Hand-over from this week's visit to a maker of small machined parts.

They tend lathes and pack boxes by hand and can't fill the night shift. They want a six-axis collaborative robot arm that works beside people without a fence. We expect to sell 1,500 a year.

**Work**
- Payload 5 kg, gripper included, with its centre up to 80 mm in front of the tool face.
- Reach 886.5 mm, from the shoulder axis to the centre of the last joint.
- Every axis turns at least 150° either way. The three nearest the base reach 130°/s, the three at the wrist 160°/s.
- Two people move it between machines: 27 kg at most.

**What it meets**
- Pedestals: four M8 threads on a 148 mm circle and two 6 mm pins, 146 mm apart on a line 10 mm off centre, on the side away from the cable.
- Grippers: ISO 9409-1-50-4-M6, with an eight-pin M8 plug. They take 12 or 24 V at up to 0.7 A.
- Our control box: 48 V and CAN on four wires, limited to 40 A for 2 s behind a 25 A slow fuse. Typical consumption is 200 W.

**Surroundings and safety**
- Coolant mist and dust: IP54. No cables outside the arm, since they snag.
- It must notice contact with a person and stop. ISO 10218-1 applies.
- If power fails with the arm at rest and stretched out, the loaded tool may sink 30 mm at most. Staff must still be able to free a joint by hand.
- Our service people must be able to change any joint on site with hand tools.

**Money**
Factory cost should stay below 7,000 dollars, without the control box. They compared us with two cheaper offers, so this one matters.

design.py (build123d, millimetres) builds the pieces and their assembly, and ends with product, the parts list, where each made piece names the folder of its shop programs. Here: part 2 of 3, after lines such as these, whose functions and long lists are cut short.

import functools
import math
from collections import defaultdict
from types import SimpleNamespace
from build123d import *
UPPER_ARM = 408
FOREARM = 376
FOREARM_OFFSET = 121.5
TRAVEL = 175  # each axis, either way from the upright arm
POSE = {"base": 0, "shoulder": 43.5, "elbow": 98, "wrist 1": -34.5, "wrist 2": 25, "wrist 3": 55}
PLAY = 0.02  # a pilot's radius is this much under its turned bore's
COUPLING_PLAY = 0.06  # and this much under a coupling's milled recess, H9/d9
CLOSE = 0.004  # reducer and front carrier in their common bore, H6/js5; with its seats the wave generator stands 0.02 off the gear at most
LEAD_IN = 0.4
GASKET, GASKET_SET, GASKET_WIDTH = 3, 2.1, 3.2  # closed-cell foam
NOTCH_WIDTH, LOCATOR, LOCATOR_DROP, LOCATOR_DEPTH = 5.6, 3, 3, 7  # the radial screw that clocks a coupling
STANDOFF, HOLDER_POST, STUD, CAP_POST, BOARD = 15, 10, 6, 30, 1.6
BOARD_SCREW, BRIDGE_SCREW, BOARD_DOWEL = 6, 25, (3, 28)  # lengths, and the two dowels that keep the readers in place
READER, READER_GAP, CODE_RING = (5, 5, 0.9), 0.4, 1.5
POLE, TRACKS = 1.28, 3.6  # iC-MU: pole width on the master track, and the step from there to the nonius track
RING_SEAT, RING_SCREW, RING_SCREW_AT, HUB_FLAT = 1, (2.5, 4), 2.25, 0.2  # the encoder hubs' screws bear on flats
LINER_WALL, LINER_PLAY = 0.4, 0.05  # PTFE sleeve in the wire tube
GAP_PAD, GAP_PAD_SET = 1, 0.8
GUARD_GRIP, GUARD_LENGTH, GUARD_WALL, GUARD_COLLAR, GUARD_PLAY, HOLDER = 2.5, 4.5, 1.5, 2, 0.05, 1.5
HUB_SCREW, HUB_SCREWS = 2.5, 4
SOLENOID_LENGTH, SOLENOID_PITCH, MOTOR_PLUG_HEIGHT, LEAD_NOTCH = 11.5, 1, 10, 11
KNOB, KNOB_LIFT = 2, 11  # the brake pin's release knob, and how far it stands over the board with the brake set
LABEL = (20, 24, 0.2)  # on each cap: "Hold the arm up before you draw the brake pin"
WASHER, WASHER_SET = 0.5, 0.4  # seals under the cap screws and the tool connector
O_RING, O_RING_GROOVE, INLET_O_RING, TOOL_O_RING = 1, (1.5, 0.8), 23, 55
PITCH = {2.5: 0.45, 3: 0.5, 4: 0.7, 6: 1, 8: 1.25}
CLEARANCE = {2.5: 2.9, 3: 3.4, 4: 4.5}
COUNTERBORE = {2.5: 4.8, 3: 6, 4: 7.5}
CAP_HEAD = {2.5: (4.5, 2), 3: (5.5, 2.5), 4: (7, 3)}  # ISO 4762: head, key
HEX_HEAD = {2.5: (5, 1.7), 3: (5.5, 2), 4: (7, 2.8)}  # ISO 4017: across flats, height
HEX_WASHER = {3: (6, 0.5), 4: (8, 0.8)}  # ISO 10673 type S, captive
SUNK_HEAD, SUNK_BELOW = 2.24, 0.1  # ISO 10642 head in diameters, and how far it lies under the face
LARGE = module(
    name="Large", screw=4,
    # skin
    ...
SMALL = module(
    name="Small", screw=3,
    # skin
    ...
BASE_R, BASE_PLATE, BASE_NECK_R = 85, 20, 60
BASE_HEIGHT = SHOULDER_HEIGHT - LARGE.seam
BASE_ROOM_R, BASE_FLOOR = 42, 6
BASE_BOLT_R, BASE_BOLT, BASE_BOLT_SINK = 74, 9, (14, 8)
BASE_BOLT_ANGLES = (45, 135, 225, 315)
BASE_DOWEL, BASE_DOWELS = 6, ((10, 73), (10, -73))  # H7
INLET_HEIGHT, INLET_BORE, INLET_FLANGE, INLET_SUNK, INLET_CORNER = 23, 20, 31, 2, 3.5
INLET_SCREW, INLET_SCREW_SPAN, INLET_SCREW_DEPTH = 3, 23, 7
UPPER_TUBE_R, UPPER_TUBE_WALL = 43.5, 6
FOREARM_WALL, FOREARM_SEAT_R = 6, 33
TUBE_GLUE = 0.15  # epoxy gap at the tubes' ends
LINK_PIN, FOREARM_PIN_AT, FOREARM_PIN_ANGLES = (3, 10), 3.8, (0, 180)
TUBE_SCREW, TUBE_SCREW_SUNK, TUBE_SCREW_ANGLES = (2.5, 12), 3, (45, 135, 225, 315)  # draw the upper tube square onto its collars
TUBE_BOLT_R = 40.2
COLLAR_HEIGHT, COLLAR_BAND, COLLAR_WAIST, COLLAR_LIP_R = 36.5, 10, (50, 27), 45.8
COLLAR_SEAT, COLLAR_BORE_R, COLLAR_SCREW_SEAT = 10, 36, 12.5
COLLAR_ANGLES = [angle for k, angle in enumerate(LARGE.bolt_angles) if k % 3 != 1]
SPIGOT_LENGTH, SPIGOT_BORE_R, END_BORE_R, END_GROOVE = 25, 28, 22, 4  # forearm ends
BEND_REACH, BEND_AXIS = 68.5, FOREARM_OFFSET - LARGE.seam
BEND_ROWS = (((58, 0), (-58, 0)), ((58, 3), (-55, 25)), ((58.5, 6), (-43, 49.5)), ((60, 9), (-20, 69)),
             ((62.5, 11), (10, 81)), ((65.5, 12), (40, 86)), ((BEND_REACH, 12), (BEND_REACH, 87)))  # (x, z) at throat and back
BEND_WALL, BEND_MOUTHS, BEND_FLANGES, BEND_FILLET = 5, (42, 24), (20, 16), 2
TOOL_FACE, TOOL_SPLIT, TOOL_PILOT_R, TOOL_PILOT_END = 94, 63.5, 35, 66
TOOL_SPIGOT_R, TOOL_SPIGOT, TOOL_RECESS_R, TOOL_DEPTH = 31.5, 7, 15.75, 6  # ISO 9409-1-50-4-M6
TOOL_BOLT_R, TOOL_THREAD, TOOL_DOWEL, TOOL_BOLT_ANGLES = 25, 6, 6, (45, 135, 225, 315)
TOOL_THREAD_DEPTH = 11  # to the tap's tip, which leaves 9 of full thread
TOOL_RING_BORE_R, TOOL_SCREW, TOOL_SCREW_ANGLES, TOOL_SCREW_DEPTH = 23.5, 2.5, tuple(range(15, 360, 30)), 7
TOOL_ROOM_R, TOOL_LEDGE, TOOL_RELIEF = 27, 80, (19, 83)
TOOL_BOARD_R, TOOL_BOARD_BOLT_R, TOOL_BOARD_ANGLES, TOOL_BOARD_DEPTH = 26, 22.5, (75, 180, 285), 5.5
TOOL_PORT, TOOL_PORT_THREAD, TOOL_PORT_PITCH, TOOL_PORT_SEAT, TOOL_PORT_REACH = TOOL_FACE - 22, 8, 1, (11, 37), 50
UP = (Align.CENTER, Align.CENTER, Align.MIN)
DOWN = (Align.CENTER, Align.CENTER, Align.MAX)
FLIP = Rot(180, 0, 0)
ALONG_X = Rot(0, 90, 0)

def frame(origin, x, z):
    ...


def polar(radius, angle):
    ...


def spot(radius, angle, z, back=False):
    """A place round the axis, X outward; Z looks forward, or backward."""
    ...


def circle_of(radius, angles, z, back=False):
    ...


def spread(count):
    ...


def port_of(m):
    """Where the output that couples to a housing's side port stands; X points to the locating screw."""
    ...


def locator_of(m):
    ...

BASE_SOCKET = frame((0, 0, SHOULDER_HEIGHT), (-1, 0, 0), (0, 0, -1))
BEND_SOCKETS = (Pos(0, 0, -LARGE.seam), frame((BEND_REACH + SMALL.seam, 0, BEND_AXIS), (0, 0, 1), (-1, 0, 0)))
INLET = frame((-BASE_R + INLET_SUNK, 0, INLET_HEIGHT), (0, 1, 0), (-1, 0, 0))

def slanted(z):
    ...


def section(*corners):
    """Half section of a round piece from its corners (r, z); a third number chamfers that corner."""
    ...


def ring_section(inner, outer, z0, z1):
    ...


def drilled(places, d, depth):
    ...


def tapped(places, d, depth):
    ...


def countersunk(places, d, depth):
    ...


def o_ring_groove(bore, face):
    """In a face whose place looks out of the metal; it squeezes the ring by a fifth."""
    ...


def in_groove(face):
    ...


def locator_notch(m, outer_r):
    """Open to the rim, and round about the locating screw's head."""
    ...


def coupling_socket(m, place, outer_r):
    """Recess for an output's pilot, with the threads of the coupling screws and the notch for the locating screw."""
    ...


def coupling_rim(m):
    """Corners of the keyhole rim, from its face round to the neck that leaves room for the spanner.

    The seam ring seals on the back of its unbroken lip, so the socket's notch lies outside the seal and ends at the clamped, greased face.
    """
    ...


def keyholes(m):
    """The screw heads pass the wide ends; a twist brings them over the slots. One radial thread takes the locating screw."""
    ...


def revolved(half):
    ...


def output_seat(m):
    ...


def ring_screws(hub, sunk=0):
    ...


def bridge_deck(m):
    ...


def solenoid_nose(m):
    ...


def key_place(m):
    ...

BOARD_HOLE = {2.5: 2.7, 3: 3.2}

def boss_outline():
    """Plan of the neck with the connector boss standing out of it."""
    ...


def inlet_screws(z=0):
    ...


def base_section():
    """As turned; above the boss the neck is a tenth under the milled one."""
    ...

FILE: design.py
def make_base():
    with BuildPart() as base:
        revolve(base_section(), Axis.Z)
        with BuildSketch(Plane.XY.offset(BASE_PLATE)):
            Circle(2 * BASE_R)
            add(boss_outline(), mode=Mode.SUBTRACT)
        extrude(amount=BASE_HEIGHT, mode=Mode.SUBTRACT)
        coupling_socket(LARGE, BASE_SOCKET, BASE_NECK_R)
        drilled(circle_of(BASE_BOLT_R, BASE_BOLT_ANGLES, BASE_PLATE), BASE_BOLT, BASE_PLATE)
        drilled(circle_of(BASE_BOLT_R, BASE_BOLT_ANGLES, BASE_PLATE), *BASE_BOLT_SINK)
        drilled([Pos(x, y, BASE_PLATE) for x, y in BASE_DOWELS], BASE_DOWEL, BASE_PLATE)
        with BuildSketch(Plane(INLET)):
            RectangleRounded(INLET_FLANGE + 0.4, INLET_FLANGE + 0.4, INLET_CORNER)
        extrude(amount=INLET_SUNK, mode=Mode.SUBTRACT)
        drilled([INLET], INLET_BORE, BASE_R - BASE_ROOM_R)
        o_ring_groove(INLET_O_RING, INLET)
        tapped([INLET * place for place in inlet_screws()], INLET_SCREW, INLET_SCREW_DEPTH)
    return base.part


def collar_section():
    """In the frame of the port that it couples to: the pilot's face lies at LARGE.face, and the tube runs off toward -Z."""
    m, bore_r = LARGE, UPPER_TUBE_R + TUBE_GLUE
    pilot_r, band, lip, seat = m.pilot_r - COUPLING_PLAY, m.face - COLLAR_BAND, m.face - COLLAR_HEIGHT, m.face - COLLAR_SEAT
    waist = (COLLAR_WAIST[0], m.face - COLLAR_WAIST[1])
    with BuildSketch(Plane.XZ) as half:
        with BuildLine():
            Polyline((COLLAR_LIP_R, lip), (bore_r + 0.5, lip), (bore_r, lip + 0.5), (bore_r, seat), (COLLAR_BORE_R, seat), (COLLAR_BORE_R, m.face - 1),
                     (COLLAR_BORE_R + 1, m.face), (pilot_r - LEAD_IN, m.face), (pilot_r, m.face - LEAD_IN), (pilot_r, m.seam - 0.2),
                     (m.port_r, m.seam - 0.2), (m.port_r, band))
            RadiusArc((m.port_r, band), waist, 23)
            RadiusArc(waist, (COLLAR_LIP_R, lip), -14)
        make_face()
    return half.sketch


def make_collar():
    m, seat = LARGE, LARGE.face - COLLAR_SCREW_SEAT
    with BuildPart() as collar:
        revolve(collar_section(), Axis.Z)
        drilled(circle_of(m.bolt_r, COLLAR_ANGLES, m.face), CLEARANCE[m.screw], COLLAR_SCREW_SEAT)
        drilled(circle_of(m.bolt_r, COLLAR_ANGLES, seat), COUNTERBORE[m.screw], COLLAR_HEIGHT)
        drilled(circle_of(TUBE_BOLT_R, TUBE_SCREW_ANGLES, m.face), CLEARANCE[TUBE_SCREW[0]], COLLAR_SEAT)
        drilled(circle_of(TUBE_BOLT_R, TUBE_SCREW_ANGLES, m.face), COUNTERBORE[TUBE_SCREW[0]], TUBE_SCREW_SUNK)
        drilled([Pos(TUBE_BOLT_R, 0, m.face)], LINK_PIN[0], COLLAR_SEAT)
        o_ring_groove(m.face_o_ring, Pos(0, 0, m.face))
        tapped([locator_of(m)], LOCATOR, LOCATOR_DEPTH)
    return collar.part


UPPER_TUBE_FROM = LARGE.floor + COLLAR_SEAT
UPPER_TUBE_LENGTH = UPPER_ARM - 2 * UPPER_TUBE_FROM
FOREARM_TUBE_LENGTH = FOREARM - BEND_REACH - SMALL.port_rim - 2 * (SMALL.seam - SMALL.nose)
TUBE_THREAD = TUBE_SCREW[1] + TUBE_SCREW_SUNK - COLLAR_SEAT + 1


def upper_tube_section():
    bore_r = UPPER_TUBE_R - UPPER_TUBE_WALL
    return section((bore_r, 0), (UPPER_TUBE_R, 0, 0.8), (UPPER_TUBE_R, UPPER_TUBE_LENGTH, 0.8), (bore_r, UPPER_TUBE_LENGTH))


def make_upper_tube():
    with BuildPart() as tube:
        revolve(upper_tube_section(), Axis.Z)
        for z, back in ((0, True), (UPPER_TUBE_LENGTH, False)):
            tapped(circle_of(TUBE_BOLT_R, TUBE_SCREW_ANGLES, z, back), TUBE_SCREW[0], TUBE_THREAD)
            drilled([spot(TUBE_BOLT_R, 0, z, back)], LINK_PIN[0], LINK_PIN[1] / 2)
    return tube.part


def forearm_tube_section():
    """Each end is bored for its spigot, and turned down for its band."""
    m, bore_r, land = SMALL, SMALL.port_r - FOREARM_WALL, SMALL.nose - SMALL.front
    end = ((bore_r, SPIGOT_LENGTH), (FOREARM_SEAT_R, SPIGOT_LENGTH), (FOREARM_SEAT_R, 0, LEAD_IN), (m.land_r, 0, 0.3), (m.land_r, land), (m.port_r, land))
    return section(*end, *((r, FOREARM_TUBE_LENGTH - z, *size) for r, z, *size in reversed(end)))


def forearm_pins(z):
    """Mouths of the radial pins' holes, which the band covers."""
    return [place * ALONG_X for place in circle_of(SMALL.land_r, FOREARM_PIN_ANGLES, z)]


def make_forearm_tube():
    with BuildPart() as tube:
        revolve(forearm_tube_section(), Axis.Z)
        for z in (FOREARM_PIN_AT, FOREARM_TUBE_LENGTH - FOREARM_PIN_AT):
            drilled(forearm_pins(z), LINK_PIN[0], FOREARM_WALL)
    return tube.part


def forearm_end_section():
    m = SMALL
    spigot_r, end, web = FOREARM_SEAT_R - TUBE_GLUE, m.nose - SPIGOT_LENGTH, m.front - 2
    return section((END_BORE_R, m.face, 0.5), *coupling_rim(m), (spigot_r, m.rim_back), (spigot_r, end, 0.5),
                   (SPIGOT_BORE_R, end, 0.5), (SPIGOT_BORE_R, web), (END_BORE_R, web, 0.5))


def make_forearm_end():
    m = SMALL
    with BuildPart() as end:
        revolve(forearm_end_section(), Axis.Z)
        revolve(ring_section(m.neck_r, m.port_r, m.rim_back - END_GROOVE, m.rim_back), Axis.Z, mode=Mode.SUBTRACT)  # spanner groove
        drilled(forearm_pins(m.nose - FOREARM_PIN_AT), LINK_PIN[0], LINK_PIN[1] + 0.3)
        keyholes(m)
        o_ring_groove(m.face_o_ring, Pos(0, 0, m.face))
    return end.part


def bend_disc(throat, back, wall):
    a, b = Vector(throat[0], 0, throat[1]), Vector(back[0], 0, back[1])
    with BuildSketch(Plane((a + b) / 2, x_dir=a - b, z_dir=(a - b).cross(Vector(0, 1, 0)))) as disc:
        Circle((a - b).length / 2 - wall)
    return disc.sketch


@functools.cache
def bend_skin():
    with BuildPart() as skin:
        loft([bend_disc(*row, 0) for row in BEND_ROWS])
    return skin.part


def bend_room(past=1):
    """The sand core: it narrows at both ends, where the flanges for the coupling screws stand inward."""
    with BuildPart() as room:
        loft([bend_disc(*row, BEND_WALL) for row in BEND_ROWS])
        split(bisect_by=Plane.XY.offset(BEND_FLANGES[0]))
        split(bisect_by=Plane.YZ.offset(BEND_REACH - BEND_FLANGES[1]), keep=Keep.BOTTOM)
        fillet([edge for face in room.faces().filter_by(GeomType.PLANE) for edge in face.edges()], BEND_FILLET)
        with Locations((0, 0, -past)):
            Cylinder(BEND_MOUTHS[0], past + BEND_FLANGES[0] + 1, align=UP)
        with Locations(Pos(BEND_REACH + past, 0, BEND_AXIS) * ALONG_X):
            Cylinder(BEND_MOUTHS[1], past + BEND_FLANGES[1] + 1, align=DOWN)
    return room.part


def make_elbow_bend():
    with BuildPart() as bend:
        add(bend_skin())
        add(bend_room(), mode=Mode.SUBTRACT)
        for m, place in zip((LARGE, SMALL), BEND_SOCKETS):
            coupling_socket(m, place, m.port_r)
    return bend.part


def tool_ring_section():
    m, pilot_r = SMALL, TOOL_PILOT_R - PLAY
    return section((TOOL_RING_BORE_R, m.face, 0.5), (m.pilot_r, m.face), (m.pilot_r, m.seam, LEAD_IN), (m.port_r, m.seam, 0.3), (m.port_r, TOOL_SPLIT - 0.1, 0.3),
                   (pilot_r, TOOL_SPLIT - 0.1), (pilot_r, TOOL_PILOT_END, LEAD_IN), (TOOL_RING_BORE_R, TOOL_PILOT_END, 0.5))


def make_tool_ring():
    m = SMALL
    with BuildPart() as ring:
        revolve(tool_ring_section(), Axis.Z)
        add(locator_notch(m, m.port_r), mode=Mode.SUBTRACT)
        drilled(circle_of(m.bolt_r, m.bolt_angles, TOOL_PILOT_END), m.screw, TOOL_PILOT_END - m.face)
        countersunk(circle_of(m.bolt_r, TOOL_SCREW_ANGLES, m.face, back=True), TOOL_SCREW, TOOL_PILOT_END - m.face)
        o_ring_groove(TOOL_O_RING, Pos(0, 0, TOOL_PILOT_END))
    return ring.part


def tool_flange_section():
    r, spigot_r, shoulder, floor = SMALL.port_r, TOOL_SPIGOT_R - 0.01, TOOL_FACE - TOOL_SPIGOT, TOOL_FACE - TOOL_DEPTH
    return section((0, TOOL_RELIEF[1]), TOOL_RELIEF, (TOOL_RELIEF[0], TOOL_LEDGE), (TOOL_ROOM_R, TOOL_LEDGE), (TOOL_ROOM_R, TOOL_PILOT_END, 0.3),
                   (TOOL_PILOT_R, TOOL_PILOT_END), (TOOL_PILOT_R, TOOL_SPLIT, 0.3), (r, TOOL_SPLIT, 0.3), (r, shoulder, 1), (spigot_r, shoulder),
                   (spigot_r, TOOL_FACE, 0.8), (TOOL_RECESS_R, TOOL_FACE, 0.8), (TOOL_RECESS_R, floor), (0, floor))


TOOL_PORT_PLACE = Pos(TOOL_PORT_SEAT[1], 0, TOOL_PORT) * ALONG_X


def make_tool_flange():
    with BuildPart() as flange:
        revolve(tool_flange_section(), Axis.Z)
        tapped(circle_of(TOOL_BOLT_R, TOOL_BOLT_ANGLES, TOOL_FACE), TOOL_THREAD, TOOL_THREAD_DEPTH)
        drilled([Pos(TOOL_BOLT_R, 0, TOOL_FACE)], TOOL_DOWEL, TOOL_DEPTH)
        drilled([Pos(TOOL_BOLT_R, 0, TOOL_FACE)], TOOL_DOWEL - 0.2, TOOL_DEPTH + 1)  # room for the reamer's lead
        tapped(circle_of(SMALL.bolt_r, TOOL_SCREW_ANGLES, TOOL_PILOT_END, back=True), TOOL_SCREW, TOOL_SCREW_DEPTH)
        tapped(circle_of(TOOL_BOARD_BOLT_R, TOOL_BOARD_ANGLES, TOOL_LEDGE, back=True), TOOL_SCREW, TOOL_BOARD_DEPTH)
        drilled([TOOL_PORT_PLACE * Pos(0, 0, 1)], TOOL_PORT_SEAT[0], 1)
        drilled([TOOL_PORT_PLACE], TOOL_PORT_THREAD, SMALL.port_r - TOOL_ROOM_R + 1)
    return flange.part


def make_tool_board():
    with BuildPart() as board:
        Cylinder(TOOL_BOARD_R, BOARD, align=UP)
        drilled(circle_of(TOOL_BOARD_BOLT_R, TOOL_BOARD_ANGLES, BOARD), BOARD_HOLE[TOOL_SCREW], BOARD)
    return board.part


# ---------------------------------------------------------------- bought: reducer (hat form, with bolted crossed roller bearing)
def circular_spline(m):
    with BuildPart() as ring:  # the fine teeth are drawn as a smooth face
        revolve(section((m.pitch_r + 0.05, m.spline_back), (m.spline_r, m.spline_back, 0.3), (m.spline_r, m.gear_face, 0.5), (m.pitch_r + 0.05, m.gear_face)), Axis.Z)
        o_ring_groove(m.o_rings[1], Pos(0, 0, m.gear_face))
        drilled(circle_of(m.output_r, m.output_angles, m.gear_face), CLEARANCE[m.screw], m.spline_width)
    return ring.part


def flexspline(m):
    wall, r = 0.024 * m.pitch_r, m.pitch_r - 0.2
    web = m.gear_back + 1
    with BuildPart() as hat:
        revolve(section((r, m.gear_face), (r - 1.5 * wall, m.gear_face), (r - 1.5 * wall, web, 3 * wall), (m.race_r, web), (m.race_r, m.gear_back),
                        (m.gear_r - CLOSE, m.gear_back, 0.3), (m.gear_r - CLOSE, m.gear_back + m.brim), (m.race_r, m.gear_back + m.brim), (m.race_r, web + wall),
                        (r - wall / 2, web + wall, 2.4 * wall), (r - wall / 2, m.spline_back - wall), (r, m.spline_back)), Axis.Z)
        o_ring_groove(m.o_rings[0], Pos(0, 0, m.gear_back) * FLIP)
        drilled(circle_of(m.gear_bolt_r, spread(m.gear_bolts), m.gear_face), CLEARANCE[m.screw], m.gear_length)
    return hat.part


def wave_generator(m):
    ball_r, track_r, outer_r, hub_r = 0.07 * m.pitch_r, 0.82 * m.pitch_r, 0.964 * m.pitch_r - 0.28, m.cam_r + 3.5
    middle = m.gear_face - m.spline_width / 2
    with BuildPart() as cam:  # its ellipse of a few tenths isn't drawn
        revolve(section((m.cam_r, m.cam_back, 0.3), (hub_r, m.cam_back), (hub_r, m.spline_back), (outer_r, m.spline_back), (outer_r, m.cam_front), (m.cam_r, m.cam_front)), Axis.Z)
        revolve(ring_section(track_r - 0.8 * ball_r, track_r + 0.8 * ball_r, middle, m.gear_face), Axis.Z, mode=Mode.SUBTRACT)
        with Locations(*circle_of(track_r, spread(23), middle)):
            Sphere(ball_r)
        with Locations((0, 0, m.cam_back)):
            Box(m.cam_r + m.key[0] - m.key[2] + 0.2, m.key[0], m.cam_length, align=(Align.MIN, Align.CENTER, Align.MIN), mode=Mode.SUBTRACT)
    return cam.part


def race_middle(m):
    return (m.gear_back + m.brim + m.race_front - m.roller) / 2


def outer_race(m):
    r, z, h, back, seal_r = m.race_r + 0.25, race_middle(m), m.roller, m.gear_back + m.brim, m.race_r + 2.2
    with BuildPart() as ring:
        revolve(section((r, back), (m.gear_r - CLOSE, back), (m.gear_r - CLOSE, m.race_front, 0.2), (seal_r, m.race_front), (seal_r, m.race_front - h),
                        (r, m.race_front - h), (r, z + h), (r + h, z), (r, z - h)), Axis.Z)
        drilled(circle_of(m.gear_bolt_r, spread(m.gear_bolts), m.gear_face), CLEARANCE[m.screw], m.gear_length)
    return ring.part


def race_thread(m):
    return m.spline_back - output_seat(m) + m.output_screw + 1.5


def inner_race(m):
    r, z, h, back = m.race_r - 0.25, race_middle(m), m.roller, m.gear_back + m.brim + 0.6
    with BuildPart() as ring:  # the row of rollers is drawn as a ridge
        revolve(section((m.pitch_r + 1, back), (r, back), (r, z - h), (m.race_r, z - h), (m.race_r + h, z), (m.race_r, z + h), (r, z + h),
                        (r, m.spline_back), (m.pitch_r + 1, m.spline_back)), Axis.Z)
        drilled(circle_of(m.output_r, m.output_angles, m.spline_back), m.screw, race_thread(m))
    return ring.part


def lip_seal(bore, outer, width):
    """The open side, at +Z, faces the grease; the lip is drawn free, 0.3 inside its track."""
    r, h = bore / 2, (outer - bore) / 2
    shape = ((0.25, 0), (1, 0), (1, 1), (0.72, 1), (0.72, 0.3), (0.42, 0.3), (0.35, 0.9), (0.15, 0.9), (-0.3 / h, 0.75), (-0.3 / h, 0.6))
    return revolved(section(*[(r + a * h, b * width) for a, b in shape]))


def output_seal(m):
    return lip_seal(2 * m.race_r - 0.5, 2 * m.race_r + 4.4, m.roller)


def o_ring(bore):
    with BuildPart() as ring:
        Torus((bore + O_RING) / 2, O_RING / 2)
    return ring.part


# ---------------------------------------------------------------- bought: motor, bearings, brake solenoid, encoders, terminals
def stator(m):
    with BuildPart() as stack:
        revolve(ring_section(m.gap_r, m.stator_r, m.stack_back, m.stack_front), Axis.Z)
        with Locations(*circle_of(m.gap_r, spread(18), m.stack_back)):
            Box(2.4, 1.2, m.stack, align=UP, mode=Mode.SUBTRACT)  # slot mouths
    return stack.part


def windings(m):
    inner, outer, edge = m.gap_r + 1.3, m.stator_r - m.stator_rim, 0.2 * m.winding
    with BuildPart() as coils:
        for z, way in ((m.stack_front, 1), (m.stack_back, -1)):
            end = z + way * m.winding
            revolve(section((inner, z), (outer, z), (outer, end, edge), (inner, end, edge)), Axis.Z)
            with Locations(*circle_of((inner + outer) / 2, spread(18), end)):
                Box(outer - inner + 2, 0.8, 1.5 * m.winding, mode=Mode.SUBTRACT)  # between the coils
    return coils.part


def magnet_rotor(m):
    outer = m.gap_r - 0.6
    with BuildPart() as rotor:
        revolve(ring_section(m.rotor_r, outer, m.stack_back - 2, m.stack_front + 2), Axis.Z)
        with Locations(*circle_of(outer, spread(20), m.stack_back - 2)):
            Box(4, 0.5, m.stack + 4, align=UP, mode=Mode.SUBTRACT)  # between the magnets
    return rotor.part


def ball_track(r, width, depth):
    # The row of balls is drawn as a ridge in the inner ring's groove
    return (r, width / 2 - 2 * depth), (r - depth, width / 2), (r, width / 2 + 2 * depth)


def bearing_inner(bore, outer, width):
    race_r = bore / 2 + 0.16 * (outer - bore)
    return revolved(section((bore / 2, 0), (race_r, 0), *ball_track(race_r, width, min(0.5, width / 10)), (race_r, width), (bore / 2, width)))


def bearing_outer(bore, outer, width):
    shield_r, race_r = bore / 2 + 0.16 * (outer - bore) + 0.2, outer / 2 - 0.16 * (outer - bore)
    return revolved(section((shield_r, 0.3), (race_r, 0.3), (race_r, 0), (outer / 2, 0), (outer / 2, width), (race_r, width), (race_r, width - 0.3),
                            (shield_r, width - 0.3), *reversed(ball_track(shield_r, width, min(0.5, width / 10) + 0.16))))


def wave_washer(m):
    """At its working height. Pressed flat, it stops the wave generator's thrust before the motor ring reaches its reader."""
    outer, thick = m.bearing[1] / 2 - 0.2, m.wave_strip
    wave = (m.wave - thick) / 2
    rims = [Edge.make_spline([(*polar(r, a), wave + wave * math.cos(math.radians(3 * a))) for a in range(0, 360, 10)], periodic=True) for r in (0.84 * outer, outer)]
    with BuildPart() as washer:
        extrude(Face.make_surface_from_curves(*rims), amount=thick, dir=(0, 0, 1))
    return washer.part


def shim(bore, outer, thick):
    return revolved(ring_section(bore / 2, outer / 2 - 0.1, 0, thick))  # DIN 988: d12 outside


def disc_spring(m):
    """At its working height; the outer edge stands on Z = 0."""
    (outer, bore, thick), height = m.spring, m.spring_height
    return revolved(section((outer / 2, 0), (outer / 2, thick), (bore / 2, height), (bore / 2, height - thick)))


def circlip(shaft, thick, groove):
    width = 0.6 + shaft / 10
    with BuildPart() as ring:
        with BuildSketch():
            with Locations((-0.2 * width, 0)):
                Circle(groove / 2 + 0.8 * width)
            with Locations((groove / 2 + 0.8, 0)):
                RectangleRounded(3.6, 9, 1)
                with GridLocations(0, 6, 1, 2):
                    Circle(0.7, mode=Mode.SUBTRACT)  # for the pliers
                Rectangle(8, 3, mode=Mode.SUBTRACT)
            Circle(groove / 2, mode=Mode.SUBTRACT)
        extrude(amount=thick)
    return ring.part


def key(m):
    with BuildPart() as bar:
        with BuildSketch():
            SlotOverall(m.key[1], m.key[0])
        extrude(amount=m.key[0])
    return bar.part


def lining(m):
    return revolved(ring_section(m.star_seat_r + 0.2, m.star_hub_r, 0, m.lining))


def gap_pad(m):
    half, angle = m.bridge / 2 - 0.5, len(m.fet_angles) * m.fet_step
    with BuildPart() as pad:
        revolve(Rot(0, 0, -angle / 2) * ring_section(m.mount_r - half, m.mount_r + half, 0, GAP_PAD), Axis.Z, angle)
    return pad.part


def sealing_washer(bore, outer):
    return revolved(ring_section(bore / 2, outer / 2, 0, WASHER))


def encoder_ring(m, hub):
    """Magnetised face on Z = 0."""
    return revolved(ring_section(hub.bore_r + RING_SEAT, m.code_r, 0, CODE_RING))


def liner_radii(m):
    return m.tube_bore_r - LINER_PLAY - LINER_WALL, m.tube_bore_r - LINER_PLAY


def tube_liner(m):
    """Shut in between the two wire guards, it keeps the wires off the steel."""
    return revolved(ring_section(*liner_radii(m), m.liner_back, m.tube_front))


def solenoid(m):
    """Its steel nose is screwed right through the rear carrier, which so backs the pin's whole guide; the return spring is inside."""
    with BuildPart() as case:
        with BuildSketch():
            RegularPolygon(m.solenoid / 2, 6, major_radius=False, rotation=30)
        extrude(amount=3)
        Cylinder(m.solenoid / 2 - 0.1, SOLENOID_LENGTH, align=UP)
        Cylinder(m.solenoid_thread / 2, solenoid_nose(m), align=DOWN)
        drilled([Pos(0, 0, SOLENOID_LENGTH - 2)], m.pin + 0.06, 2 * SOLENOID_LENGTH)
        drilled([Pos(0, 0, SOLENOID_LENGTH - 2)], m.pin + 2.1, m.stroke + 4)
        drilled([Pos(0, 0, SOLENOID_LENGTH)], m.tail + 0.2, 2)
    return case.part


def brake_pin(m):
    """Drawn in, as under power. Without power it is drawn by hand, with the cap off, by the knob that its tail carries through the board."""
    top, tip, knob = SOLENOID_LENGTH - 2, m.carrier_back - m.collar_face + m.stroke, STANDOFF + BOARD + KNOB_LIFT + m.stroke
    return revolved(section((0, knob + KNOB), (m.tail, knob + KNOB, 0.4), (m.tail, knob), (m.tail / 2, knob), (m.tail / 2, top),
                            (m.pin / 2 + 1, top), (m.pin / 2 + 1, top - 4), (m.pin / 2, top - 4), (m.pin / 2, tip, 0.3), (0, tip)))


def terminal(m):
    """The wires enter from +X."""
    depth, width, height = m.terminal
    with BuildPart() as block:
        Box(depth, width, height, align=UP)
        chamfer(block.edges().filter_by(Axis.Y).group_by(Axis.Z)[-1], depth / 5)
        for y in (-m.terminal_pitch / 2, m.terminal_pitch / 2):
            drilled([Pos(0, y, height)], 0.75 * m.terminal_pitch, 1.5)
            drilled([Pos(depth / 2, y, m.terminal_entry) * ALONG_X], m.wire + 0.6, depth / 2)
    return block.part


def plug(size, pitch, poles, wire):
    """A board's socket with the keyed plug latched in it."""
    depth, width, height = size
    with BuildPart() as body:
        Box(depth, width, 0.75 * height, align=UP)
        Box(depth - 0.8, width - 0.4, height, align=UP)
        with Locations((depth / 2 - 0.4, 0, 0)):
            Box(0.8, width / 3, height, align=UP)  # key and latch
        drilled([Pos(0, (k - (poles - 1) / 2) * pitch, height) for k in range(poles)], wire + 0.2, height / 4)
    return body.part


def chip(size):
    with BuildPart() as package:
        Box(*size, align=UP)
    return package.part


INLET_BARREL, INLET_TAIL, INLET_CAP_R, INLET_CAP_FROM = 13, 12, 15.5, 6.5


def make_base_connector():
    with BuildPart() as shell:
        with BuildSketch():
            RectangleRounded(INLET_FLANGE, INLET_FLANGE, INLET_CORNER)
        extrude(amount=INLET_SUNK)
        Cylinder(INLET_BORE / 2, INLET_BARREL, align=UP)
        Cylinder(INLET_BORE / 2 - 0.3, INLET_TAIL, align=DOWN)
        drilled([Pos(0, 0, INLET_BARREL)], INLET_BORE - 3, INLET_BARREL - INLET_SUNK)
        with PolarLocations(4.5, 4, 45):
            Cylinder(1.2, INLET_BARREL - 3, align=UP)  # contacts
        drilled(inlet_screws(INLET_SUNK), CLEARANCE[INLET_SCREW], INLET_SUNK)
    return shell.part


def knurled_cap(radius, height, thread, flutes):
    with BuildPart() as cover:
        revolve(section((thread / 2, 0), (radius, 0, radius / 10), (radius, height, radius / 8), (0, height), (0, height - 1.5), (thread / 2, height - 1.5)), Axis.Z)
        with PolarLocations(1.03 * radius, flutes, 180 / flutes):
            Cylinder(0.08 * radius, height, align=UP, mode=Mode.SUBTRACT)
    return cover.part


TOOL_PORT_COLLAR, TOOL_PORT_TAIL = 1.5, 10
TOOL_CAP = TOOL_PORT_REACH - TOOL_PORT_SEAT[1] - WASHER_SET - TOOL_PORT_COLLAR

def make_tool_connector():
    r, top = TOOL_PORT_THREAD / 2, TOOL_PORT_COLLAR + 8
    return revolved(section((0, -TOOL_PORT_TAIL), (r, -TOOL_PORT_TAIL, 0.5), (r, 0), (r + 1, 0), (r + 1, TOOL_PORT_COLLAR), (r, TOOL_PORT_COLLAR),
                            (r, top, 0.4), (r - 1.1, top), (r - 1.1, top - 6), (0, top - 6)))


# ---------------------------------------------------------------- bought: fasteners
def hex_socket(z, across_flats, depth):
    with BuildSketch(Plane.XY.offset(z), mode=Mode.PRIVATE) as socket:
        RegularPolygon(across_flats / 2, 6, major_radius=False)
    extrude(socket.sketch, -depth, mode=Mode.SUBTRACT)


def cap_screw(d, length, low=False):
    head, across_flats = CAP_HEAD[d]
    height, across_flats = (d - 1, across_flats - 0.5) if low else (d, across_flats)
    with BuildPart() as screw:
        revolve(section((0, -length), (d / 2, -length, 0.12 * d), (d / 2, 0), (head / 2, 0), (head / 2, height, 0.09 * d), (0, height)), Axis.Z)
        hex_socket(height, across_flats, 0.55 * height)
    return screw.part


def set_screw(d, length):
    with BuildPart() as screw:
        revolve(section((0, -length), (d / 2, -length, 0.12 * d), (d / 2, 0), (0, 0)), Axis.Z)
        hex_socket(0, d / 2, 0.6 * d)
    return screw.part


def sunk_screw(d, length):
    head_r = SUNK_HEAD * d / 2
    with BuildPart() as screw:
        revolve(section((0, -length), (d / 2, -length, 0.1 * d), (d / 2, d / 2 - head_r), (head_r, 0), (0, 0)), Axis.Z)
        hex_socket(0, 0.6 * d, 0.44 * d)
    return screw.part


def hex_screw(d, length):
    """With its captive washer, which spans the keyhole's slot and bears on Z = 0."""
    (across_flats, height), (washer, thick) = HEX_HEAD[d], HEX_WASHER[d]
    with BuildPart() as screw:
        with BuildSketch(Plane.XY.offset(thick)):
            RegularPolygon(across_flats / 2, 6, major_radius=False)
        extrude(amount=height)
        revolve(section((0, thick - length), (d / 2, thick - length, 0.12 * d), (d / 2, 0), (washer / 2, 0), (washer / 2, thick), (0, thick)), Axis.Z)
    return screw.part


def standoff(d, length, stud):
    with BuildPart() as post:
        with BuildSketch():
            RegularPolygon(HEX_HEAD[d][0] / 2, 6, major_radius=False, rotation=30)
        extrude(amount=length)
        Cylinder(d / 2, stud, align=DOWN)
        drilled([Pos(0, 0, length)], d, stud)
    return post.part


def dowel(d, length):
    return revolved(section((0, 0), (d / 2, 0, 0.1 * d), (d / 2, length, 0.1 * d), (0, length)))


def spring_pin(d, length):
    """As fitted; free it is 0.3 to 0.5 thicker than its hole."""
    with BuildPart() as pin:
        revolve(section((0.3 * d, 0), (d / 2, 0, 0.1 * d), (d / 2, -length, 0.1 * d), (0.3 * d, -length)), Axis.Z)
        with Locations((0, -d / 2)):
            Box(0.12 * d, d, length, align=DOWN, mode=Mode.SUBTRACT)
    return pin.part


# ---------------------------------------------------------------- list of pieces
ORANGE, BLACK, BRIGHT = "#ff8f1f", "black anodised", "aluminium"
ALUMINIUM = "aluminium 6061-T6"


def thread(place, d, depth, male=False, pitch=None):
    """A thread that runs from a place along its -Z."""
    ends = [[round(v, 3) for v in (place * Pos(0, 0, z)).position] for z in (0, -depth)]
    return {"male": male, "d": d, "pitch": pitch or PITCH[d], "from": ends[0], "to": ends[1]}


def made(name, material, finish, **more):
    return {name: {"folder": name.lower().replace(" ", "_"), "material": material, "finish": finish, **more}}


def bought(name, sold_as, material, finish, grams, **more):
    return {name: {"bought": sold_as, "material": material, "finish": finish, "grams": grams, **more}}


def bought_standoff(name, d, length, stud, grams):
    return bought(name, f"male-female hexagon standoff M{d} x {length} + {stud}, brass", "brass", "nickel", grams,
                  threads=[thread(Location(), d, stud, True), thread(Pos(0, 0, length), d, stud)])


def module_pieces(m):
    n, pick = m.name, (lambda large, small: large if m is LARGE else small)
    reducer = f"strain wave reducer, hat unit {pick(25, 14)} with crossed roller bearing, {m.ratio} to 1, {m.rated} N m average, {m.peak} N m peak"
    motor = "frameless torque motor with thermistor, " + pick("85 x 23, bore 51, 48 V, 2.4 N m at 20 A, 3100 rpm", "50 x 14, bore 26, 48 V, 0.42 N m at 4.4 A, 3800 rpm")
    brake = f"locking solenoid 12 V {pick(3, 1.5)} W with return spring and hand release, pin {m.pin}, stroke {m.stroke}"
    code_ring = f"magnetic encoder ring {2 * m.code_r}, nonius of {m.pole_pairs} pole pairs of {POLE}, absolute {pick(19, 18)} bit"
    ball_bearing = {"bought": pick("BEARING 6805", "BEARING 6803")}
    tube_bearing = pick({"bought": "BEARING 6800"}, {"bought": "ball bearing MR117 ZZ, 7 x 11 x 3", "material": "bearing steel", "finish": "steel", "grams": 0.4})
    return {
        **made(f"{n} housing", "aluminium A380", f"{ORANGE} paint"),
        **made(f"{n} cap", "PC-ABS", "#161616 plastic"),
        **made(f"{n} gasket", "foam", "black rubber"),
        **made(f"{n} seam ring", ALUMINIUM, BRIGHT),
        **made(f"{n} band", "silicone", f"{ORANGE} plastic"),
        **made(f"{n} output flange", "aluminium 7075-T6", BLACK),
        **made(f"{n} tube hub", ALUMINIUM, "aluminium"),
        **made(f"{n} wire tube", "alloy steel 42CrMo4", "ground steel"),
        **made(f"{n} wire guard", "rubber NBR", "black rubber"),
        **made(f"{n} encoder hub", ALUMINIUM, "aluminium"),
        **made(f"{n} motor encoder hub", ALUMINIUM, "aluminium"),
        **made(f"{n} cable holder", "aluminium 5052-H32", "aluminium"),
        **made(f"{n} heat bridge", ALUMINIUM, "aluminium"),
        **made(f"{n} front carrier", ALUMINIUM, "aluminium"),
        **made(f"{n} rear carrier", ALUMINIUM, "aluminium"),
        **made(f"{n} rotor shaft", "alloy steel 42CrMo4", "steel"),
        **made(f"{n} brake star", "spring steel", "blackened steel"),
        **made(f"{n} clutch washer", "spring steel", "blackened steel"),
        **made(f"{n} drive board", "FR4", "green plastic"),
        **bought(f"{n} circular spline", reducer, "ductile iron", "grey steel", pick(190, 45)),
        **bought(f"{n} flexspline", reducer, "alloy steel", "bright steel", pick(140, 36)),
        **bought(f"{n} wave generator", reducer, "bearing steel", "bright steel", pick(170, 40)),
        **bought(f"{n} roller outer ring", reducer, "bearing steel", "ground steel", pick(420, 150)),
        **bought(f"{n} roller inner ring", reducer, "bearing steel", "ground steel", pick(400, 90),
                 threads=[thread(p, m.screw, race_thread(m)) for p in circle_of(m.output_r, m.output_angles, m.spline_back)]),
        **bought(f"{n} output seal", reducer, "rubber NBR", "black rubber", pick(2, 1)),
        f"{n} brim O-ring": {"bought": f"ORING {m.o_rings[0]}x{O_RING}"},
        f"{n} face O-ring": {"bought": f"ORING {m.face_o_ring}x{O_RING}"},
        f"{n} spline O-ring": {"bought": f"ORING {m.o_rings[1]}x{O_RING}"},
        **bought(f"{n} stator", motor, "laminated silicon steel", "steel", pick(291, 69)),
        **bought(f"{n} windings", motor, "copper, potted", "copper", pick(170, 43)),
        **bought(f"{n} rotor", motor, "steel ring with neodymium magnets", "nickel", pick(191, 49)),
        f"{n} bearing inner ring": ball_bearing,
        f"{n} bearing outer ring": ball_bearing,
        f"{n} tube bearing inner ring": tube_bearing,
        f"{n} tube bearing outer ring": tube_bearing,
        **bought(f"{n} wave washer", f"wave spring washer for a {m.bearing[1]} bore, {m.wave_strip} thick, free height {m.wave_free}, {pick(60, 40)} N",
                 "spring steel", "bright steel", pick(1.2, 0.4), flexible=True),
        **bought(f"{n} bearing shim", "shim rings DIN 988 {} x {}, steel, picked to about {} thick".format(*m.shim), "steel", "bright steel", pick(4.6, 1.7)),
        **bought(f"{n} clutch spring", "disc spring {} x {} x {}".format(*m.spring) + f", free height {m.spring_free}, {pick(112, 33)} N",
                 "spring steel", "blackened spring steel", pick(4.2, 1.1), flexible=True),
        **bought(f"{n} clutch lining", f"friction disc {2 * m.star_hub_r:g} x {2 * m.star_seat_r + 0.4:g} x {m.lining}, dry, friction 0.4",
                 "resin-bonded friction lining", "brown plastic", pick(1.2, 0.3)),
        **bought(f"{n} tube seal", "rotary shaft seal {} x {} x {}, nbr".format(*m.tube_seal), "rubber NBR", "black rubber", pick(0.6, 0.4)),
        **bought(f"{n} shaft seal", "rotary shaft seal {} x {} x {}, nbr".format(*m.seal), "rubber NBR", "black rubber", pick(2.5, 1)),
        **bought(f"{n} key", "parallel key DIN6885 A {0} x {0} x {1}, steel C45".format(*m.key), "steel C45", "steel", pick(1.1, 0.7)),
        **bought(f"{n} front circlip", "shaft circlip DIN 471 {} x {}".format(*m.cam_clip), "spring steel", "blackened spring steel", pick(1.5, 0.7)),
        **bought(f"{n} star circlip", "shaft circlip DIN 471 {} x {}".format(*m.star_clip), "spring steel", "blackened spring steel", pick(2.9, 1.3)),
        **bought(f"{n} sealing washer", f"sealing washer {m.screw} x {CAP_HEAD[m.screw][0]} x {WASHER}, nbr", "rubber NBR", "black rubber", 0.02),
        **bought(f"{n} brake solenoid", brake, "steel, copper coil", "zinc steel", pick(24, 7),
                 threads=[thread(Location(), m.solenoid_thread, solenoid_nose(m), True, SOLENOID_PITCH)]),
        **bought(f"{n} brake pin", brake, "hardened steel", "steel", pick(12.7, 2.3)),
        **bought(f"{n} motor encoder ring", f"{code_ring}, bore {2 * (m.motor_hub.bore_r + RING_SEAT):g}", "steel", "blackened steel", pick(20, 5)),
        **bought(f"{n} output encoder ring", f"{code_ring}, bore {2 * (m.output_hub.bore_r + RING_SEAT):g}", "steel", "blackened steel", pick(23, 6)),
        **bought(f"{n} tube liner", f"PTFE sleeving, bore {2 * liner_radii(m)[0]:g}, wall {LINER_WALL}, cut to {m.tube_front - m.liner_back:g}",
                 "PTFE", "white plastic", pick(2.9, 1.4)),
        **bought(f"{n} transistor", "MOSFET " + pick("CSD19531Q5A, 100 V, 100 A", "CSD19537Q3, 100 V, 50 A"), "epoxy", "black plastic", pick(0.1, 0.03)),
        **bought(f"{n} gap pad", f"thermal gap pad {GAP_PAD} thick, 3 W/mK, self-adhesive on one side", "silicone", "grey rubber", pick(1, 0.4)),
        **bought(f"{n} power terminal", f"terminal block, 2 poles, pcb {m.terminal_pitch} mm, 160 V, {pick(41, 17.5)} A", "PA6", "green plastic", pick(6.5, 1.2)),
        **bought(f"{n} motor plug", f"keyed plug with board socket, 3 poles, 160 V, {pick(25, 10)} A", "PA6", "white plastic", pick(3, 1.2)),
        **bought(f"Coupling screw M{m.screw}", f"hexagon screw M{m.screw} x {m.bolt_length}, class 10.9, with captive washer, ISO 10644", "steel", "blackened steel",
                 pick(2.4, 1.1), threads=[thread(Location(), m.screw, m.bolt_length - HEX_WASHER[m.screw][1], True)]),
        **bought_standoff(f"{n} standoff", m.board_screw, STANDOFF, STUD, pick(3.3, 2.7)),
        **bought_standoff(f"{n} holder post", m.board_screw, HOLDER_POST, STUD, pick(2.2, 1.8)),
        **bought_standoff(f"{n} cap post", m.screw, CAP_POST, m.post_stud, pick(10.8, 6.7)),
    }


CAP_SCREWS = ((2.5, 6), (2.5, 12), (2.5, 25), (3, 6), (3, 8), (3, 12), (3, 20), (3, 25), (4, 8), (4, 16), (4, 20), (4, 25), (4, 35))
PIECES = {
    **made("Base", ALUMINIUM, BLACK),
    **made("Collar", ALUMINIUM, BLACK),
    **made("Upper tube", ALUMINIUM, f"{ORANGE} paint"),
    **made("Elbow bend", "aluminium A356", f"{ORANGE} paint"),
    **made("Forearm end", ALUMINIUM, BLACK),
    **made("Forearm tube", ALUMINIUM, f"{ORANGE} paint"),
    **made("Tool ring", ALUMINIUM, BLACK),
    **made("Tool flange", ALUMINIUM, BLACK),
    **made("Tool board", "FR4", "green plastic"),
    **module_pieces(LARGE),
    **module_pieces(SMALL),
    **made("Base seam ring", ALUMINIUM, BLACK, folder="large_seam_ring"),
    **bought("Encoder reader", "magnetic encoder chip iC-MU, 5 V", "epoxy", "black plastic", 0.1),
    **bought("Signal plug", "latching plug with board socket, 2 poles, 2 mm, 100 V, 2 A", "PA6", "white plastic", 0.3),
    **bought("Brake plug", "latching plug with board socket, 2 poles, 2.5 mm, 250 V, 3 A", "PA6", "white plastic", 0.4),
    **bought("Thermistor plug", "latching plug with board socket, 2 poles, 1.25 mm, 50 V, 1 A", "PA6", "white plastic", 0.1),
    **bought("Tool power plug", "keyed plug with board socket, 2 poles, 160 V, 10 A", "PA6", "white plastic", 0.8),
    **bought("Tool plug", "latching plug with board socket, 8 poles, 1 mm, 50 V, 1 A", "PA6", "white plastic", 0.3),
    **bought("Base connector", "circular flange connector, 4 pins, 60 V, 40 A", "brass, nickel plated", "nickel", 45,
             threads=[thread(Pos(0, 0, INLET_BARREL), INLET_BORE, 8, True, 1)]),
    **bought("Base connector cap", "knurled screw cap M20 x 1", "aluminium", "aluminium", 12, threads=[thread(FLIP, INLET_BORE, INLET_BARREL - INLET_CAP_FROM, pitch=1)]),
    **bought("Tool connector", "circular connector M8 A, 8 pins, panel, 30 V, 1.5 A", "brass, nickel plated", "nickel", 6,
             threads=[thread(Location(), TOOL_PORT_THREAD, TOOL_PORT_TAIL, True, TOOL_PORT_PITCH),
                      thread(Pos(0, 0, TOOL_PORT_COLLAR) * FLIP, TOOL_PORT_THREAD, 8, True, TOOL_PORT_PITCH)]),
    **bought("Tool connector cap", "knurled screw cap M8 x 1", "aluminium", "aluminium", 1.2, threads=[thread(FLIP, TOOL_PORT_THREAD, TOOL_CAP - 1.5, pitch=TOOL_PORT_PITCH)]),
    **{f"Screw M{d}x{length}": {"bought": f"ISO4762 M{d}x{length}", "finish": "blackened steel"} for d, length in CAP_SCREWS},
    "Board dowel": {"bought": "ISO2338 {}x{}".format(*BOARD_DOWEL)},
    **bought("Link pin", "slotted spring pin ISO 8752 {} x {}, heavy duty, 6.32 kN".format(*LINK_PIN), "spring steel", "oiled spring steel", 0.33, flexible=True),
    **{f"Sunk screw M2.5x{length}": {"bought": f"ISO10642 M2.5x{length}"} for length in (6, 8, 12)},
    **bought("Locating screw", "low head socket screw DIN 7984 M3 x 6", "steel", "blackened steel", 0.5, threads=[thread(Location(), LOCATOR, 6, True)]),
    "Set screw M2.5x4": {"bought": "ISO4026 M{}x{}".format(*RING_SCREW)},
    "Base connector O-ring": {"bought": f"ORING {INLET_O_RING}x{O_RING}"},
    "Tool O-ring": {"bought": f"ORING {TOOL_O_RING}x{O_RING}"},
    **bought("Tool connector washer", f"sealing washer {TOOL_PORT_THREAD} x {TOOL_PORT_THREAD + 2} x {WASHER}, nbr", "rubber NBR", "black rubber", 0.02),
    **bought("Release label", "printed label {} x {}, self-adhesive".format(*LABEL), "polyester", "yellow plastic", 0.1),
}

# ---------------------------------------------------------------- where each copy stands, what holds it, and when it goes in
# Screws in metal go in with a sealing thread locker; those of the couplings are drawn to 5 kN (M4) or 2 kN (M3).
places, bodies, joins, order = defaultdict(list), defaultdict(list, base=[]), [], []
joints, couples, stops, drives = [], [], [], []


def put(piece, place, body):
    """Stands one copy of a piece on a body, and gives the copy's name."""
    places[piece].append(place)
    bodies[body].append(f"{piece}-{len(places[piece])}")
    return bodies[body][-1]


def put_all(piece, home, spots, body):
    return [put(piece, home * place, body) for place in spots]


def point(place, *xyz):
    return [round(v, 4) for v in (place * Pos(*xyz)).position]


def heading(place, *xyz):
    return [round(v, 6) for v in ((place * Pos(*xyz)).position - place.position).normalized()]


def move(place, *xyz):
    return [round(v, 4) for v in (place * Pos(*xyz)).position - place.position]


def step(copies, place, side, travel):
    """Copies that come along a place's Z, from its front (1) or its back (-1)."""
    return {"put": [copies] if isinstance(copies, str) else copies, "from": heading(place, 0, 0, side), "travel": travel}


def group(name, steps):
    order.append({"group": name, "steps": steps})
    return "@" + name


def twisted_on(name, m, output, side):
    """A keyhole coupling closes: heads through the wide ends, then a short twist. side is 1 if the socket is what comes."""
    return {**step(name, output, side, 30), "turn": {"at": point(output), "axis": heading(output, 0, 0, 1), "angle": side * m.twist}}


def coupling_screws(m, output, body):
    # They stand a turn loose for the twist, and a thin spanner then tightens them through the gap; here they go in to their last depth
    screws = put_all(f"Coupling screw M{m.screw}", output, circle_of(m.bolt_r, m.bolt_angles, m.rim_back, back=True), body)
    return step(screws, output, -1, 25)


def locating_screw(m, output, body):
    place = output * locator_of(m)
    return step(put("Locating screw", place, body), place, 1, 8)


def face_seal(m, output, body):
    return step(put(f"{m.name} face O-ring", output * in_groove(Pos(0, 0, m.face)), body), output, 1, 10)


def board_parts(m):
    """What stands on a drive board, by its job: the piece and its places in the module's frame, that for the side port before that for the wire tube."""
    top = lambda radius, angle: spot(radius, angle, m.board_top, True)
    pair = lambda port, tube: [top(*port), top(*tube) * Rot(0, 0, 180)]
    return {
        "48 V": (f"{m.name} power terminal", pair(*m.terminals)),
        "Wrist": ("Small power terminal", [top(*m.outlet) * Rot(0, 0, 180)] if m.outlet else []),
        "CAN": ("Signal plug", pair(*m.can_sockets)),
        "Brake": ("Brake plug", [top(m.brake_socket_r, m.pin_at[1])]),
        "Motor": (f"{m.name} motor plug", [top(m.motor_plug_r, m.stage)]),
        "Winding": ("Thermistor plug", [top(m.sensor_plug_r, m.stage)]),
        "Readers": ("Encoder reader", [spot(m.reader_r, m.reader_angles[0], m.board_under), top(m.reader_r, m.reader_angles[1])]),
        "Bridge": (f"{m.name} transistor", circle_of(m.mount_r, m.fet_angles, m.board_under)),
    }


def tube_terminal(j):
    """The size of the wires in a joint's tube, and where their terminal stands: the elbow feeds the wrist from its fused outlet."""
    return (SMALL, j.m.outlet) if j.name == "elbow" else (j.m, j.m.terminals[1])


def rear_guard(j):
    return Rot(0, 0, tube_terminal(j)[1][1]) * Pos(0, 0, j.m.holder + GUARD_COLLAR) * FLIP


def front_guard(j):
    """It is pushed on with the joint at mid travel, in line with the rear guard: there the wires lie straight, and they twist by the travel alone."""
    return Rot(0, 0, tube_terminal(j)[1][1] + POSE[j.name]) * Pos(0, 0, j.m.face)


def build_encoder(j, kind, piece, hub, place, body):
    """A ring bonded on its hub, and the steps that clamp the hub once the gap is set."""
    sleeve, ring = put(f"{j.m.name} {piece}", place, body), put(f"{j.m.name} {kind} encoder ring", place, body)
    joins.append([ring, sleeve, "glue"])
    clamps = [step(put("Set screw M2.5x4", place * seat, body), place * seat, 1, 5) for seat in ring_screws(hub, HUB_FLAT)]
    return group(f"{j.name} {kind} encoder", [{"put": [sleeve]}, step(ring, place, -1, 15)]), clamps


def build_rotor(j):
    m, n, home, body = j.m, j.m.name, j.rotor, f"{j.name} rotor"
    shaft, magnets = put(f"{n} rotor shaft", home, body), put(f"{n} rotor", home, body)
    front, rear = put_all(f"{n} bearing inner ring", home, (Pos(0, 0, m.shoulder), Pos(0, 0, m.rear_bearing)), body)
    front_outer, rear_outer = put_all(f"{n} bearing outer ring", home, (Pos(0, 0, m.shoulder), Pos(0, 0, m.rear_bearing)), j.fixed)
    seal = put(f"{n} tube seal", home * Pos(0, 0, m.seal_back), body)
    guide = [put(f"{n} tube bearing {ring} ring", home * Pos(0, 0, m.shaft_back), on) for ring, on in (("inner", j.driven), ("outer", body))]
    joins.extend([[magnets, shaft, "glue"], *([copy, shaft, "press"] for copy in (front, rear, seal))])
    # The tube's bearing is bonded against its shoulder with retaining compound; the wire tube floats in its inner ring.
    joins.append([guide[1], shaft, "glue"])
    star = put(f"{n} brake star", j.housing * Pos(0, 0, m.star_back), f"{j.name} brake star")
    linings = put_all(f"{n} clutch lining", home, (Pos(0, 0, m.star_front), Pos(0, 0, m.washer_front)), body)
    washer = put(f"{n} clutch washer", home * Pos(0, 0, m.spring_front), body)
    spring = put(f"{n} clutch spring", home * Pos(0, 0, m.spring_front) * FLIP, body)
    clip = put(f"{n} star circlip", home * Pos(0, 0, m.clip_back), body)
    drive_key = put(f"{n} key", home * key_place(m), body)
    joins.append([clip, shaft, "snap"])
    name = group(body, [
        {"put": [shaft]}, step(guide, home, -1, 15), step(seal, home, 1, 15), step(magnets, home, 1, 90),
        *(step(copy, home, -1, 40) for copy in (linings[0], star, linings[1], washer, spring, clip)),
        step([front, front_outer], home, 1, 50), step([rear, rear_outer], home, -1, 30)])
    return SimpleNamespace(group=name, shaft=shaft, magnets=magnets, key=drive_key, fixed_ring=front_outer, clutch=[linings[1], star])


def build_board(j):
    m, home = j.m, j.housing
    board = put(f"{m.name} drive board", home * Pos(0, 0, m.board_under) * FLIP, j.fixed)
    steps = [{"put": [board]}]
    for piece, spots in board_parts(m).values():
        for place in spots:
            part = put(piece, home * place, j.fixed)
            joins.append([part, board, "solder"])
            steps.append(step(part, home * place, 1, 5))
    return group(f"{j.name} board", steps)


def build_module(j):
    """One joint module without its cap, built aside."""
    m, n, home, out, spin = j.m, j.m.name, j.housing, j.output, f"{j.name} rotor"
    fixed = lambda piece, place=Location(): put(f"{n} {piece}", home * place, j.fixed)
    driven = lambda piece, place=Location(): put(f"{n} {piece}", out * place, j.driven)
    screws = lambda length, *where: put_all(f"Screw M{m.screw}x{length}", *where)
    front, back = (lambda copies, travel=100: step(copies, home, 1, travel)), (lambda copies, travel=60: step(copies, home, -1, travel))

    shell, stack, coils, carrier = fixed("housing"), fixed("stator"), fixed("windings"), fixed("front carrier")
    end_plate, dowels = fixed("rear carrier"), put_all("Board dowel", home, circle_of(m.mount_r, m.dowel_angles, m.bearing_front, True), j.fixed)
    seal = fixed("shaft seal", Pos(0, 0, m.shoulder + m.bearing[2] + 0.5))
    rotor, board = build_rotor(j), build_board(j)
    spline, cam = driven("circular spline"), put(f"{n} wave generator", j.rotor, spin)
    reducer = [fixed("flexspline"), fixed("roller outer ring"), fixed("output seal", Pos(0, 0, m.race_front) * FLIP), driven("roller inner ring"), spline, cam]
    clip = put(f"{n} front circlip", j.rotor * Pos(0, 0, m.cam_front), spin)
    hub, tube, holder = driven("tube hub"), driven("wire tube"), fixed("cable holder", Pos(0, 0, m.holder - HOLDER))
    guards = put(f"{n} wire guard", home * front_guard(j), j.driven), fixed("wire guard", rear_guard(j))
    motor_encoder, motor_clamps = build_encoder(j, "motor", "motor encoder hub", m.motor_hub, j.rotor * Pos(0, 0, m.motor_ring), spin)
    output_encoder, output_clamps = build_encoder(j, "output", "encoder hub", m.output_hub, out * Pos(0, 0, m.output_ring) * FLIP, j.driven)
    brake = spot(*m.pin_at, m.carrier_back, True)
    coil, pin = fixed("brake solenoid", brake), put(f"{n} brake pin", home * brake, f"{j.name} brake pin")
    bridge, pad = fixed("heat bridge", spot(0, m.stage, m.carrier_back, True)), fixed("gap pad", spot(0, m.stage, m.carrier_back - bridge_deck(m), True))
    mounts = lambda piece, angles, z: back(put_all(piece, home, circle_of(m.mount_r, angles, z, True), j.fixed))
    ring = put("Base seam ring" if j.driven == "base" else f"{n} seam ring", out, j.driven)
    joins.extend([[stack, shell, "glue"], [seal, carrier, "press"], [tube, hub, "press"],
                  [pad, bridge, "glue"], [clip, rotor.shaft, "snap"], [guards[0], tube, "press"], [guards[1], holder, "press"],
                  *([copy, end_plate, "press"] for copy in dowels)])
    # The rotor is turned while the reducer's screws are tightened crosswise, and this bond cures after that; the rear bearing floats on the wave washer.
    # Shims are picked in steps of 0.1, so that the washer stands 0.1 to 0.2 short of flat: the rotor then has a shoulder both ways.
    joins.append([rotor.fixed_ring, carrier, "glue"])

    axis = heading(home, 0, 0, 1)
    on, moves = (j.driven, j.fixed) if j.reversed else (j.fixed, j.driven)
    joints.extend([
        {"name": j.name, "type": "hinge", "on": on, "moves": moves, "at": point(home, 0, 0, race_middle(m)), "axis": heading(home, 0, 0, -1 if j.reversed else 1),
         "range": [-TRAVEL - POSE[j.name], TRAVEL - POSE[j.name]]},
        {"name": spin, "type": "hinge", "on": j.fixed, "moves": spin, "at": point(home, 0, 0, m.shoulder), "axis": axis},
        {"name": f"{j.name} clutch", "type": "hinge", "on": spin, "moves": f"{j.name} brake star", "at": point(home, 0, 0, m.star_back), "axis": axis,
         "holds_by": rotor.clutch},
        # The coil holds the pin drawn in; without power the unit's own spring sets it between the star's arms
        {"name": f"{j.name} brake", "type": "slide", "on": j.fixed, "moves": f"{j.name} brake pin", "at": point(home * brake), "axis": axis,
         "range": [0, m.stroke], "holds_by": [coil, pin]}])
    stops.extend({"joint": f"{j.name} brake", "at": end, "between": [pin, coil]} for end in (0, m.stroke))
    couples.append({"follows": spin, "drive": j.name, "ratio": m.ratio, "between": [cam, spline], "unit": True})
    drives.append({"joint": j.name, "by": [stack, rotor.magnets], "rated": m.rated, "peak": m.peak, "speed": m.speed, "brake": True})

    sealed_carrier = group(f"{j.name} front carrier", [{"put": [carrier]}, back(seal, 20), back(fixed("face O-ring", in_groove(Pos(0, 0, m.shoulder) * FLIP)), 10)])
    conduit = group(f"{j.name} wire tube", [{"put": [tube]}, front(hub, 20)])
    dowelled_plate = group(f"{j.name} rear carrier", [{"put": [end_plate]}, back(dowels, 15)])
    wire_grip = group(f"{j.name} cable holder", [{"put": [holder]}, front(guards[1], 10)])
    return group(f"{j.name} module", [
        {"put": [shell]}, front([stack, coils]), front(sealed_carrier), back(rotor.group, 150),
        back(fixed("wave washer", Pos(0, 0, m.rear_bearing - m.wave))), back(fixed("bearing shim", Pos(0, 0, m.seat_floor))), back(dowelled_plate),
        back(screws(m.carrier_screw, home, circle_of(m.carrier_bolt_r, m.carrier_angles, m.carrier_back, True), j.fixed)),
        {"put": [rotor.key], "path": [move(j.rotor, 5, 0, 0), move(j.rotor, 0, 0, 40)]},
        front(fixed("brim O-ring", Pos(0, 0, m.gear_back + O_RING_GROOVE[1] / 2))), front(reducer),
        front(screws(m.gear_screw, home, circle_of(m.gear_bolt_r, spread(m.gear_bolts), m.race_front), j.fixed)), front(clip, 20),
        # The ring waits on the land until the coupling is tight, and only then is the band stretched in behind it; here both go on in place
        front(fixed("band"), 20), front(ring, 20),
        front(driven("spline O-ring", Pos(0, 0, m.gear_face - O_RING_GROOVE[1] / 2)), 20), front(driven("output flange"), 20),
        front(screws(m.output_screw, out, circle_of(m.output_r, m.output_angles, output_seat(m)), j.driven), 40),
        front(conduit, 160),  # on flange sealant
        front(put_all(f"Sunk screw M2.5x{m.hub_screw}", out, circle_of(m.hub_bolt_r, spread(HUB_SCREWS), m.face - SUNK_BELOW), j.driven), 15),
        front(driven("face O-ring", in_groove(Pos(0, 0, m.face))), 10),
        back([coil, pin]), back(motor_encoder), mounts(f"{n} standoff", m.standoff_angles, m.carrier_back),
        back(put_all(f"{n} cap post", home, circle_of(m.post_r, m.post_angles, m.carrier_back, True), j.fixed)), back(bridge), back(pad),
        back(board), mounts(f"Screw M{m.board_screw}x{BRIDGE_SCREW}", m.bridge_angles, m.board_top), mounts(f"{n} holder post", m.standoff_angles, m.board_top),
        # Each ring is slid against a feeler foil of READER_GAP on its own reader and clamped there, and the foil is drawn out.
        # The motor hub's screw is reached under the board, over the low side of the housing's rim. Undone, it frees the whole brake for service.
        *motor_clamps, back(output_encoder), *output_clamps,
        # The onward wires come ready in liner and rear guard, and are pushed through with the stiff liner; the front guard goes over their free ends.
        back(driven("tube liner"), 160), back(wire_grip), mounts(f"Screw M{m.board_screw}x{BOARD_SCREW}", m.standoff_angles, m.holder - HOLDER),
        front(guards[0], 10)])


def close_module(j):
    m, home = j.m, j.housing
    seats, heads = (circle_of(m.post_r, m.post_angles, m.cap_boss - m.cap_wall - lift, True) for lift in (0, WASHER_SET))
    cover, label = put(f"{m.name} cap", home, j.fixed), put("Release label", home * Pos(0, 0, m.cap_face) * FLIP, j.fixed)
    joins.append([label, cover, "glue"])
    return [step(put(f"{m.name} gasket", home * slanted(m.rim).location * Pos(0, 0, -GASKET), j.fixed), home, -1, 60),
            step(cover, home, -1, 60),
            step(put_all(f"{m.name} sealing washer", home, seats, j.fixed), home, -1, 20),
            step(put_all(f"Screw M{m.screw}x{2 * m.screw}", home, heads, j.fixed), home, -1, 20),
            step(label, home, -1, 20)]


def joint(name, m, housing_place, output_place, fixed, driven, reversed=False):
    """fixed carries the housing, driven the output; the two lowest modules are reversed, with their outputs toward the base."""
    return SimpleNamespace(name=name, m=m, housing=housing_place, output=output_place, fixed=fixed, driven=driven, reversed=reversed,
                           port=housing_place * port_of(m), rotor=housing_place * Rot(0, 0, m.setting_angle))


def turn(name, upright=0, sign=1):
    return Rot(0, 0, upright + sign * POSE[name])


J1 = joint("base", LARGE, BASE_SOCKET * turn("base", -90, -1), BASE_SOCKET, "shoulder", "base", True)
J2 = joint("shoulder", LARGE, J1.port * turn("shoulder", 0, -1), J1.port, "upper arm", "shoulder", True)
ELBOW = J2.housing * frame((UPPER_ARM, 0, 0), (-1, 0, 0), (0, 0, 1))
J3 = joint("elbow", LARGE, ELBOW, ELBOW * turn("elbow", 180), "upper arm", "forearm")
WRIST_1 = J3.output * frame((FOREARM, 0, FOREARM_OFFSET), (-1, 0, 0), (0, 0, -1))
J4 = joint("wrist 1", SMALL, WRIST_1, WRIST_1 * turn("wrist 1"), "forearm", "wrist link 1")
WRIST_2 = J4.output * port_of(SMALL).inverse()
J5 = joint("wrist 2", SMALL, WRIST_2, WRIST_2 * turn("wrist 2"), "wrist link 1", "wrist link 2")
WRIST_3 = J5.output * port_of(SMALL).inverse()
J6 = joint("wrist 3", SMALL, WRIST_3, WRIST_3 * turn("wrist 3", 180), "wrist link 2", "tool end")
AXES = (J1, J2, J3, J4, J5, J6)
BEND = J3.output * BEND_SOCKETS[0].inverse()
BEND_PORT = BEND * BEND_SOCKETS[1]
TOOL_BOARD = J6.output * Pos(0, 0, TOOL_LEDGE) * FLIP


def close_base():
    """The first joint's wires are drawn out through the boss and into the connector; their slack then lies in the base."""
    return [step(put("Base connector O-ring", in_groove(INLET), "base"), INLET, 1, 10),
            step(put("Base connector", INLET, "base"), INLET, 1, 20),
            step(put_all("Screw M3x8", INLET, inlet_screws(INLET_SUNK), "base"), INLET, 1, 20),
            step(put("Base connector cap", INLET * Pos(0, 0, INLET_CAP_FROM), "base"), INLET, 1, 15)]


def build_upper_arm():
    tube = put("Upper tube", J2.housing * Pos(UPPER_TUBE_FROM, 0, 0) * ALONG_X, "upper arm")
    steps = [{"put": [tube]}]
    for port in (J2.port, J3.port):
        collar = put("Collar", port, "upper arm")
        pin = put("Link pin", port * Pos(TUBE_BOLT_R, 0, LARGE.face - COLLAR_SEAT + LINK_PIN[1] / 2), "upper arm")
        screws = put_all("Screw M{}x{}".format(*TUBE_SCREW), port, circle_of(TUBE_BOLT_R, TUBE_SCREW_ANGLES, LARGE.face - TUBE_SCREW_SUNK), "upper arm")
        joins.extend([[collar, tube, "glue"], [pin, tube, "press"]])
        steps += [step(pin, port, 1, 10), step(collar, port, 1, 40), step(screws, port, 1, 20), face_seal(LARGE, port, "upper arm")]
    return group("upper arm tube", steps)


def collar_screws(port):
    seats = circle_of(LARGE.bolt_r, COLLAR_ANGLES, LARGE.face - COLLAR_SCREW_SEAT, True)
    return [{"put": [put("Screw M4x20", port * seat, "upper arm")], "path": [move(port * seat, 0, 0, 50), move(port * seat, 30, 0, 0)]}
            for seat in seats]
